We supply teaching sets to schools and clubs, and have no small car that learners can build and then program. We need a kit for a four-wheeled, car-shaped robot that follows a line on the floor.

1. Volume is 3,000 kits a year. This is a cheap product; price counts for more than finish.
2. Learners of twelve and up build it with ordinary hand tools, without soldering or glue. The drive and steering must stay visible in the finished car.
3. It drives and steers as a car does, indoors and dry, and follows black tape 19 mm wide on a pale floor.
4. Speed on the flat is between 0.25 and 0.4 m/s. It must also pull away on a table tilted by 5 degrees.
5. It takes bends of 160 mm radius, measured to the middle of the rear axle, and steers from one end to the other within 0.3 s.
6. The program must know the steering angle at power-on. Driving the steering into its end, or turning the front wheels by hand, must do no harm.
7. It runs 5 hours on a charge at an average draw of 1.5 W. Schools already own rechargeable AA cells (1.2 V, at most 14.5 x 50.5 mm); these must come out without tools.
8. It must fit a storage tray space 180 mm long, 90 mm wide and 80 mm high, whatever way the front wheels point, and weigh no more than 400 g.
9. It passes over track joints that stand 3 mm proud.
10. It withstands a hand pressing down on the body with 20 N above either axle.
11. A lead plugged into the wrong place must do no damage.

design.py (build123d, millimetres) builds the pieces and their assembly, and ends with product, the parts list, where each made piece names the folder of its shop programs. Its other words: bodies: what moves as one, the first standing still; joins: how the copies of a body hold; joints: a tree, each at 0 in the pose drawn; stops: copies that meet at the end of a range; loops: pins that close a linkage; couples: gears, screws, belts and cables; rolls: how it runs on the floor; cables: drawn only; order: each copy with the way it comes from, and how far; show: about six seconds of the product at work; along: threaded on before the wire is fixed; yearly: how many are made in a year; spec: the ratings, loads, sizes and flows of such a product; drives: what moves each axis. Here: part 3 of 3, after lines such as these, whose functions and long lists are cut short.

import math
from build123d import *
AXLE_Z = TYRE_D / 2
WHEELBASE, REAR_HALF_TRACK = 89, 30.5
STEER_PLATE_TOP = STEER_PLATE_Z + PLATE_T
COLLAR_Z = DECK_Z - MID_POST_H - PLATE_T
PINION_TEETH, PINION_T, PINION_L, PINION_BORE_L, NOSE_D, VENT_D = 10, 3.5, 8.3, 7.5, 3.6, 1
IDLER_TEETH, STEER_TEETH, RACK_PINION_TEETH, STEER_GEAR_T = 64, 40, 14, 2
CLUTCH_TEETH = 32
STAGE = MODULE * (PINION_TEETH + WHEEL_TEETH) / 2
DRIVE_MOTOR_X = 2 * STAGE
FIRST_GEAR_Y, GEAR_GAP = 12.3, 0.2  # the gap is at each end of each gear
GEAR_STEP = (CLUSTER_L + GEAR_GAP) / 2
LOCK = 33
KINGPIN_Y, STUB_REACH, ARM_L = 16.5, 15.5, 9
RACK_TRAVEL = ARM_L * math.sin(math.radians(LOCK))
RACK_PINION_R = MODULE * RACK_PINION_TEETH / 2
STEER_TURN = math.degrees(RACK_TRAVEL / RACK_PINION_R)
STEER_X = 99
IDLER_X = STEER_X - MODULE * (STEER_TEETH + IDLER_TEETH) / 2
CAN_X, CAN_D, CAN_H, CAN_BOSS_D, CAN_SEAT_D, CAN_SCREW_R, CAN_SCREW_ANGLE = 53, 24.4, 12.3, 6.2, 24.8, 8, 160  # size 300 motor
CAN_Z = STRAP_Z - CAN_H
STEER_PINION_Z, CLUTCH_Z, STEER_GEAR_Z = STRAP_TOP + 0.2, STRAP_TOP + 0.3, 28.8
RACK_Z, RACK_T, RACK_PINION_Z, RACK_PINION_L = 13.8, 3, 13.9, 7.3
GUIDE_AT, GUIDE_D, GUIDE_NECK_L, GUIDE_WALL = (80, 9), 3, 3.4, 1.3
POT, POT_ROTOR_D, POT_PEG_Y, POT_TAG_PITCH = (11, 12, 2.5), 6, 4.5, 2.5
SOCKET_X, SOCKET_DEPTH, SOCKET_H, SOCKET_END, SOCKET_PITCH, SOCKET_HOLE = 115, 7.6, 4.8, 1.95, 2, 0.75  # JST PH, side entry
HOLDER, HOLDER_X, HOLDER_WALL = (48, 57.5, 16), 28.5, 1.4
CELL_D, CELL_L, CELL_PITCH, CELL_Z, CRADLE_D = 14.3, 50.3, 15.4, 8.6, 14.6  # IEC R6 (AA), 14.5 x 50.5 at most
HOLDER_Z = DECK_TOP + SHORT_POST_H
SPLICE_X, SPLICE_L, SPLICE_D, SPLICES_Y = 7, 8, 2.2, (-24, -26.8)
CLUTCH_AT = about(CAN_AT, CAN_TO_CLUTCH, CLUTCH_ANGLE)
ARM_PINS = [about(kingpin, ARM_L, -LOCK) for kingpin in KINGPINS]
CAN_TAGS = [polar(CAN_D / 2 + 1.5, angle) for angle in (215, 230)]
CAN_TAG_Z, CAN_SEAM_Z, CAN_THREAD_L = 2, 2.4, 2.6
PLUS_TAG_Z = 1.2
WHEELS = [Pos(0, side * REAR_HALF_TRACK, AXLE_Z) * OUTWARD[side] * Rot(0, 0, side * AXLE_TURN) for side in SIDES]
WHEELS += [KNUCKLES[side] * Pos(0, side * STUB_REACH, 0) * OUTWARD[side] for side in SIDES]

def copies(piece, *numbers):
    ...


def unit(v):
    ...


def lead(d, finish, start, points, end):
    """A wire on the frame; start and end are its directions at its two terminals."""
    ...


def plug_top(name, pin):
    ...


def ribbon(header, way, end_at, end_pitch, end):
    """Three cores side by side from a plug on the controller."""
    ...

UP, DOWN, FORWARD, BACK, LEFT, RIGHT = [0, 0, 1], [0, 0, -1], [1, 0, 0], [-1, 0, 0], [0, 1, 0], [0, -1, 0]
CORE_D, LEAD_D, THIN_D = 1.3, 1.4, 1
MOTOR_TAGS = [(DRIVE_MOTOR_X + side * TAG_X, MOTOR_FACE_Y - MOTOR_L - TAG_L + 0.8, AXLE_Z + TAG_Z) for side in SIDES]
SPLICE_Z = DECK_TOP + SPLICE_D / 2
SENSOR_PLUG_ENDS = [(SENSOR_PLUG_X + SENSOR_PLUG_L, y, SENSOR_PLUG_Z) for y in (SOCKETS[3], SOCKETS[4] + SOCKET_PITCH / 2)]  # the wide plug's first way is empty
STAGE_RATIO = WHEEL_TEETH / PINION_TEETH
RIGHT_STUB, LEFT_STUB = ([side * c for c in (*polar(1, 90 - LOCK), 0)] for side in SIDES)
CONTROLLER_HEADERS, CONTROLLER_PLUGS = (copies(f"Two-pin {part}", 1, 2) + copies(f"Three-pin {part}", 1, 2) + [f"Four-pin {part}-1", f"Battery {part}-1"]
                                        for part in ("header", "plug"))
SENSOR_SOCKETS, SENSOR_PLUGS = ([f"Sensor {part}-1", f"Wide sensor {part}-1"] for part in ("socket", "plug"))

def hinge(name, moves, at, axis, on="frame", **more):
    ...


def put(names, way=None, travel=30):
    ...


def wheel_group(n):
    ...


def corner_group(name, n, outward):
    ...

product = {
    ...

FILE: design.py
    "bodies": {
        "frame": ["Deck-1"],
        "rear axle": ["Rear axle-1", "Axle gear-1", *copies("Wheel", 1, 2), *copies("Tyre", 1, 2)],
        "third gear": ["Cluster gear-3"],
        "second gear": ["Cluster gear-2"],
        "first gear": ["Cluster gear-1"],
        "drive rotor": ["Drive rotor-1", "Motor pinion-1"],
        "steering shaft": ["Steering shaft-1", "Steering gear-1", "Rack pinion-1", "Potentiometer rotor-1"],
        "idler": ["Idler gear-1", "Stop screw-1", "Stop nut-1"],
        "clutch": ["Clutch pinion-1", "Clutch wheel-1"],
        "steering rotor": ["Steering rotor-1", "Motor pinion-2"],
        "rack": ["Rack-1"],
        "right knuckle": ["Right knuckle-1", "Arm sleeve-1", "Arm screw-1", "Lock nut-3"],
        "left knuckle": ["Left knuckle-1", "Arm sleeve-2", "Arm screw-2", "Lock nut-4"],
        "right wheel": ["Stub axle-1", "Wheel-3", "Tyre-3"],
        "left wheel": ["Stub axle-2", "Wheel-4", "Tyre-4"],
    },
    "joins": [
        *[[f"Tyre-{n}", f"Wheel-{n}", "press"] for n in (1, 2, 3, 4)],
        *[[part, "Rear axle-1", "press"] for part in ("Wheel-1", "Wheel-2", "Axle gear-1")],
        ["Wheel-3", "Stub axle-1", "press"], ["Wheel-4", "Stub axle-2", "press"],
        ["Motor pinion-1", "Drive rotor-1", "press"], ["Motor pinion-2", "Steering rotor-1", "press"],
        ["Motor capacitor-1", "Drive motor-1", "solder"],
        ["Steering gear-1", "Steering shaft-1", "press"], ["Rack pinion-1", "Steering shaft-1", "press"],
        ["Arm sleeve-1", "Right knuckle-1", "press"], ["Arm sleeve-2", "Left knuckle-1", "press"],
        *[[header, "Controller board-1", "solder"] for header in CONTROLLER_HEADERS],
        # Plugs hold by their spring contacts and pull off by hand
        *[[plug, header, "press"] for plug, header in zip(CONTROLLER_PLUGS, CONTROLLER_HEADERS)],
        *[[plug, socket, "press"] for plug, socket in zip(SENSOR_PLUGS, SENSOR_SOCKETS)],
        *[[part, "Sensor board-1", "solder"] for part in copies("IR emitter", 1, 2, 3, 4) + copies("Phototransistor", 1, 2, 3, 4) + SENSOR_SOCKETS],
        # Each cell lies in its cradle and is also held between its spring and its button
        *[[f"Cell-{n}", "Battery holder-1", "rests"] for n in (1, 2, 3)],
    ],
    "joints": [
        hinge("drive", "rear axle", (0, 0, AXLE_Z), LEFT),
        hinge("third gear", "third gear", (STAGE, FIRST_GEAR_Y + 2 * GEAR_STEP, AXLE_Z), LEFT),
        hinge("second gear", "second gear", (0, FIRST_GEAR_Y + GEAR_STEP, AXLE_Z), LEFT),
        hinge("first gear", "first gear", (STAGE, FIRST_GEAR_Y, AXLE_Z), LEFT),
        hinge("drive rotor", "drive rotor", (DRIVE_MOTOR_X, 0, AXLE_Z), LEFT),
        hinge("steering", "steering shaft", (STEER_X, 0, STEER_GEAR_Z), DOWN, range=[0, 2 * STEER_TURN]),
        hinge("idler", "idler", (IDLER_X, 0, STEER_GEAR_Z), DOWN),
        hinge("clutch", "clutch", (*CLUTCH_AT, CLUTCH_Z), DOWN),
        hinge("steering rotor", "steering rotor", (CAN_X, 0, COLLAR_Z), DOWN),
        {"name": "rack", "type": "slide", "on": "frame", "moves": "rack", "at": [GUIDE_AT[0], 0, RACK_Z], "axis": LEFT, "range": [0, 2 * RACK_TRAVEL]},
        hinge("right kingpin", "right knuckle", (WHEELBASE, -KINGPIN_Y, AXLE_Z), UP, range=[0, 2 * LOCK]),
        hinge("left kingpin", "left knuckle", (WHEELBASE, KINGPIN_Y, AXLE_Z), UP, range=[0, 2 * LOCK]),
        hinge("right wheel", "right wheel", WHEELS[2].position, LEFT_STUB, on="right knuckle"),
        hinge("left wheel", "left wheel", WHEELS[3].position, LEFT_STUB, on="left knuckle"),
    ],
    "couples": [
        {"follows": "third gear", "drive": "drive", "ratio": -STAGE_RATIO, "between": ["Cluster gear-3", "Axle gear-1"]},
        {"follows": "second gear", "drive": "third gear", "ratio": -STAGE_RATIO, "between": ["Cluster gear-2", "Cluster gear-3"]},
        {"follows": "first gear", "drive": "second gear", "ratio": -STAGE_RATIO, "between": ["Cluster gear-1", "Cluster gear-2"]},
        {"follows": "drive rotor", "drive": "first gear", "ratio": -STAGE_RATIO, "between": ["Motor pinion-1", "Cluster gear-1"]},
        {"follows": "idler", "drive": "steering", "ratio": -STEER_TEETH / IDLER_TEETH, "between": ["Idler gear-1", "Steering gear-1"]},
        {"follows": "clutch", "drive": "idler", "ratio": -IDLER_TEETH / PINION_TEETH, "between": ["Clutch pinion-1", "Idler gear-1"]},
        {"follows": "steering rotor", "drive": "clutch", "ratio": -CLUTCH_TEETH / PINION_TEETH, "between": ["Motor pinion-2", "Clutch wheel-1"]},
        {"follows": "rack", "drive": "steering", "ratio": math.radians(RACK_PINION_R), "between": ["Rack-1", "Rack pinion-1"]},
    ],
    "loops": [{"type": "slot", "between": ["rack", knuckle], "at": [*pin, RACK_Z + RACK_T / 2], "axis": UP, "along": FORWARD}
              for knuckle, pin in zip(("right knuckle", "left knuckle"), ARM_PINS)],
    "stops": [{"joint": "steering", "at": at, "between": ["Rack-1", post]} for at in (0, 2 * STEER_TURN) for post in copies("Guide post", 1, 2)],
    # Ratings: a third of the motors' stall torque, through their gears at 0.9 a stage. The drive's peak is its stall, the steering's what
    # the driver's limit of 0.24 A allows. The steering's speed is the controller's limit, two fifths of the motor's.
    "drives": [
        {"joint": "drive", "by": ["Drive motor-1", "Drive rotor-1"], "rated": 0.025, "peak": 0.08, "speed": 1100},
        {"joint": "steering", "by": ["Steering motor-1", "Steering rotor-1"], "rated": 0.009, "peak": 0.014, "speed": 800},
    ],
    "rolls": {"along": FORWARD, "wheels": [["drive", "Tyre-1"], ["drive", "Tyre-2"], ["right wheel", "Tyre-3"], ["left wheel", "Tyre-4"]], "driven_by": "drive"},
    # Rails: VBAT, 3.6 V and 1.8 A at most, from the three cells by the red and black leads, through the controller's resettable fuse, a FET that its
    # slide switch turns on (off, it stops everything) and a FET against a reversed plug; 3.3 V and 60 mA from the controller's regulator.
    # Drive motor (1.2 A stalled): bridge A of the DRV8833 (1.5 A, 2 A peak), yellow and orange leads, with 100 nF across its tags.
    # Steering motor: bridge B, limited to 0.24 A (0.44 W stalled), two green leads spliced to its own red and black ones.
    # Line sensors: right ribbon 3.3 V, A3, ground; left ribbon A0, A1, A2, with four-pin plugs at both ends.
    # Potentiometer: third ribbon, 3.3 V, A6, ground, in the same order as the right ribbon.
    "cables": [
        lead(LEAD_D, "#e3c414 plastic", UP, [plug_top("drive", 0), (-21, -26.5, 67.5), (-12, -24, 67), (-2, -21.5, 58), (0.8, -19.5, 47), (6.5, -18.5, 39.8),
                                             (14, -18, 39.3), (18.5, -18, 34.5), (16.8, -18, 29), (11.5, -17.5, 25), MOTOR_TAGS[0]], DOWN),
        lead(LEAD_D, "#ee8a3a plastic", UP, [plug_top("drive", 1), (-18.5, -24.5, 66.8), (-10.5, -22, 66), (-1.5, -19.5, 58), (1, -17.8, 46.7), (6.7, -16.8, 40.3),
                                             (16, -16.2, 40.5), (21.3, -16.3, 35), (23, -17.2, 28), MOTOR_TAGS[1]], DOWN),
        lead(LEAD_D, "#12937f plastic", UP, [plug_top("steering", 0), (-10.5, -25, 69), (-4, -18, 67), (0.5, -14, 58), (-0.5, -19.5, 49), (0, -23.5, 41.5),
                                             (SPLICE_X, SPLICES_Y[0], SPLICE_Z)], FORWARD),
        lead(LEAD_D, "#12937f plastic", UP, [plug_top("steering", 1), (-8.5, -25, 67.3), (-3, -19.5, 65.5), (0.5, -16, 58), (-0.5, -21.5, 49.5), (0, -25.8, 41.5),
                                             (SPLICE_X, SPLICES_Y[1], SPLICE_Z)], FORWARD),
        lead(THIN_D, "#c4202c plastic", FORWARD, [(SPLICE_X + SPLICE_L, SPLICES_Y[0], SPLICE_Z), (20, -21.5, 37.5), (23.7, -18.7, 34), (26, -19, 27), (33, -18.5, 21),
                                                  (38.6, -15.8, 16.3), (39.4, -11.5, 14.6), (CAN_X + CAN_TAGS[0][0], CAN_TAGS[0][1], CAN_Z + CAN_TAG_Z)], [1, 1.2, 0]),
        lead(THIN_D, "black plastic", FORWARD, [(SPLICE_X + SPLICE_L, SPLICES_Y[1], SPLICE_Z), (19.5, -23.6, 38.2), (22, -20, 35), (25, -20.3, 27), (32, -19.5, 19),
                                                (38.6, -15.8, 13.6), (41, -12.8, 13.2), (CAN_X + CAN_TAGS[1][0], CAN_TAGS[1][1], CAN_Z + CAN_TAG_Z)], [1, 0.8, 0]),
        lead(LEAD_D, "#d81f3c plastic", UP, [plug_top("power", 0), (-23, 17, 67), (-14, 21, 64.5), (-3, 26, 53), (5, 29.8, 45.5), (16, 29.9, HOLDER_Z + PLUS_TAG_Z),
                                             (HOLDER_X + CELL_PITCH - 7, 29.9, HOLDER_Z + PLUS_TAG_Z)], FORWARD),
        lead(LEAD_D, "black plastic", UP, [plug_top("power", 1), (-22, 20, 67.3), (-12, 24, 64.5), (-2, 28, 56), (5, 29.8, 52),
                                           (HOLDER_X - CELL_PITCH - 1.6, 29.6, HOLDER_Z + CELL_Z)], FORWARD),
        *ribbon("right eyes", [(-21, -3, 68), (-11, -6, 63), (-1.5, -9, 52), (1.5, -7.5, 44), (8, -6.3, 39), (30, -6.3, 38.5), (47, -6.5, 37.6), (58, -10, 37.6), (74, -10.5, 38.5),
                               (102, -10.5, 43.3), (118, -7, 41.5), (127.5, -1, 35), (129.3, 4.8, 26)], SENSOR_PLUG_ENDS[0], SOCKET_PITCH, BACK),
        *ribbon("left eyes", [(-14, 5.8, 67.3), (-19.5, 3.5, 62), (-15, 0.5, 56.5), (-6, -1.5, 53), (0.5, 1.5, 46), (7, 5.5, 39), (30, 6.3, 38.5), (47, 6.5, 38.8),
                              (64, 10.5, 39.8), (92, 10.5, 45.7), (106, 10.5, 45.3), (119, 12, 41.3), (127.8, 14.5, 34), (129, 17.5, 25)], SENSOR_PLUG_ENDS[1], SOCKET_PITCH, BACK),
        *ribbon("angle", [(-7.7, 16.7, 67.5), (-2.5, 16.5, 71), (2.9, 16.3, 66), (1, 16.5, 54), (1, 17.5, 45), (7, 18, 39.7), (14, 18, 39.3), (20, 18, 34.5), (26, 18, 30),
                          (35, 21.5, 26.5), (43, 24, 22), (52, 22, 16.5), (60, 17, 13), (66, 10.5, 12.1), (72, 6.2, 12.1), (77, 3, 12.1), (84, 0.5, 12.1)],
                (STEER_X - POT[0] / 2 - 2, 0, STEER_PLATE_TOP + 1.1), POT_TAG_PITCH, FORWARD),
    ],
    # Leads are soldered to the motors, the potentiometer and the holder beforehand, and drawn up through the deck's slots as it goes on.
    # The steering motor's leads come with their splices and plug crimped on.
    # The steering gears are meshed with the wheels held at right lock and the idler turned back from the end of the stop screw's slot
    # only until the teeth first mesh, 0.25 at the screw; the flats do the rest.
    "order": [
        *[wheel_group(n) for n in (1, 2, 3, 4)],
        {"group": "gearbox", "steps": [
            put(["Gear case-1"]), put(["Drive motor-1", "Drive rotor-1"], RIGHT, 45), put(["Motor cap-1"], RIGHT), put(copies("Case screw", 1, 2), RIGHT),
            put(["Motor pinion-1"], LEFT), put(["Gear pin-1"], LEFT), put(["Cluster gear-1"], LEFT), put(["Rear axle-1"], LEFT, 70),
            put(["Cluster gear-2"], LEFT), put(["Cluster gear-3"], LEFT), put(["Axle gear-1"], LEFT), put(["Gear cover-1"], LEFT),
            put(copies("Case screw", 3, 4), LEFT), put(["Motor capacitor-1"], RIGHT), put(["@wheel 1"], RIGHT), put(["@wheel 2"], LEFT)]},
        corner_group("right", 1, RIGHT_STUB),
        corner_group("left", 2, LEFT_STUB),
        {"group": "steering motor", "steps": [
            put(["Motor collar-1"]), put(copies("Screw M2x10", 1, 2), DOWN), put(copies("Strap spacer", 1, 2), UP), put(["Motor strap-1"], UP),
            put(copies("Nut M2", 1, 2), UP), put(["Steering motor-1", "Steering rotor-1"], DOWN), put(copies("Screw M2x4", 1, 2), UP), put(["Motor pinion-2"], UP)]},
        {"group": "clutch", "steps": [put(["Clutch pinion-1"]), put(["Clutch wheel-1"], DOWN)]},
        {"group": "idler", "steps": [put(["Idler gear-1"]), put(["Stop screw-1"], UP), put(["Stop nut-1"], DOWN)]},
        {"group": "sensors", "steps": [
            put(["Sensor board-1"]), put(copies("IR emitter", 1, 2, 3, 4) + copies("Phototransistor", 1, 2, 3, 4), DOWN), put(SENSOR_SOCKETS, UP)]},
        {"group": "controller", "steps": [put(["Controller board-1"]), put(CONTROLLER_HEADERS, UP)]},
        {"group": "right side", "steps": [put(["Side plate-1"]), put(["Bracket-7"], LEFT), put(["Screw M2x5-19"], RIGHT)]},
        {"group": "left side", "steps": [put(["Side plate-2"]), put(["Bracket-8"], RIGHT), put(["Screw M2x5-20"], LEFT)]},
        {"group": "deck", "steps": [
            put(["Deck-1"]), put(copies("Bracket", *range(1, 7)), DOWN), put(copies("Screw M2x5", *range(1, 7)), UP),
            put(copies("Screw M2x6", *range(1, 9)), DOWN), put(copies("Short standoff", *range(1, 9)), UP)]},
        put(["Steering plate-1"]),
        put(["Idler pin-1"], UP), put(["Nut M3-1"], DOWN), put(copies("Guide post", 1, 2), UP), put(copies("Nut M3", 2, 3), DOWN),
        put(copies("Kingpin", 1, 2), UP), put(copies("Nut M3", 4, 5), DOWN),
        put(copies("Screw M3x14", 1, 2), DOWN), put(copies("Nut M3", 6, 7), UP),
        put(["Gearbox plate-1"], DOWN), put(copies("Screw M3x20", 1, 2), DOWN), put(copies("Collar spacer", 1, 2), UP),
        put(["Potentiometer-1", "Potentiometer rotor-1"], UP), put(["Steering shaft-1"], UP), put(["Rack-1"], UP),
        put(["@right"], UP), put(["@left"], UP), put(copies("Lock nut", 1, 2), UP), put(copies("Arm screw", 1, 2), DOWN), put(copies("Lock nut", 3, 4), UP),
        put(["Rack pinion-1"], UP),
        put(copies("Fibre washer", 1, 2), UP), put(["@sensors"], UP), put(copies("Lock nut", 5, 6), UP),
        put(["@steering motor"], UP), put(copies("Middle standoff", 1, 2), UP),
        put(["Clutch pin-1"], UP), put(["@clutch"], UP), put(["@idler"], UP), put(["Idler spacer-1"], UP), put(["Steering gear-1"], UP),
        put(["@gearbox"], UP), put(copies("Nylon screw", 1, 2), DOWN), put(copies("Nylon nut", 1, 2), UP),
        put(copies("Long standoff", 1, 2), UP), put(copies("Screw M3x8", 5, 6), DOWN),
        put(["@deck"], UP), put(copies("Screw M3x8", 1, 2, 3, 4), UP),
        put(["@controller"], UP), put(copies("Screw M2x5", *range(13, 17)), UP),
        put(SENSOR_PLUGS, FORWARD), put(copies("Lead splice", 1, 2), UP),
        put(["Battery holder-1", "Cell link-1", "Cell link-2", "Plus contact-1", "Minus contact-1"], UP), put(copies("Holder screw", 1, 2, 3, 4), UP),
        put(CONTROLLER_PLUGS, UP),
        put(["@right side"], RIGHT), put(copies("Screw M2x5", 7, 9, 11), RIGHT),
        put(["@left side"], LEFT), put(copies("Screw M2x5", 8, 10, 12), LEFT),
        put(["Roof plate-1"], UP), put(copies("Screw M2x5", 17, 18), UP),
        put(["Cell-1"], unit([1, 0, 1])), put(["Cell-3"], unit([-1, 0, 1])), put(["Cell-2"], UP),
    ],
    "show": [
        {"move": {"steering": STEER_TURN}, "seconds": 0.7},
        {"move": {"drive": 720}, "seconds": 1.8},
        {"move": {"steering": 2 * STEER_TURN}, "seconds": 0.7},
        {"move": {"steering": 0}, "seconds": 1},
        {"move": {"steering": STEER_TURN}, "seconds": 0.6},
        {"move": {"drive": 0}, "seconds": 1.6},
    ],
    "spec": {"size": [162, None, 79], "grams": 345, "volts": 3.6, "watts": 1.5, "run_hours": 5},
}
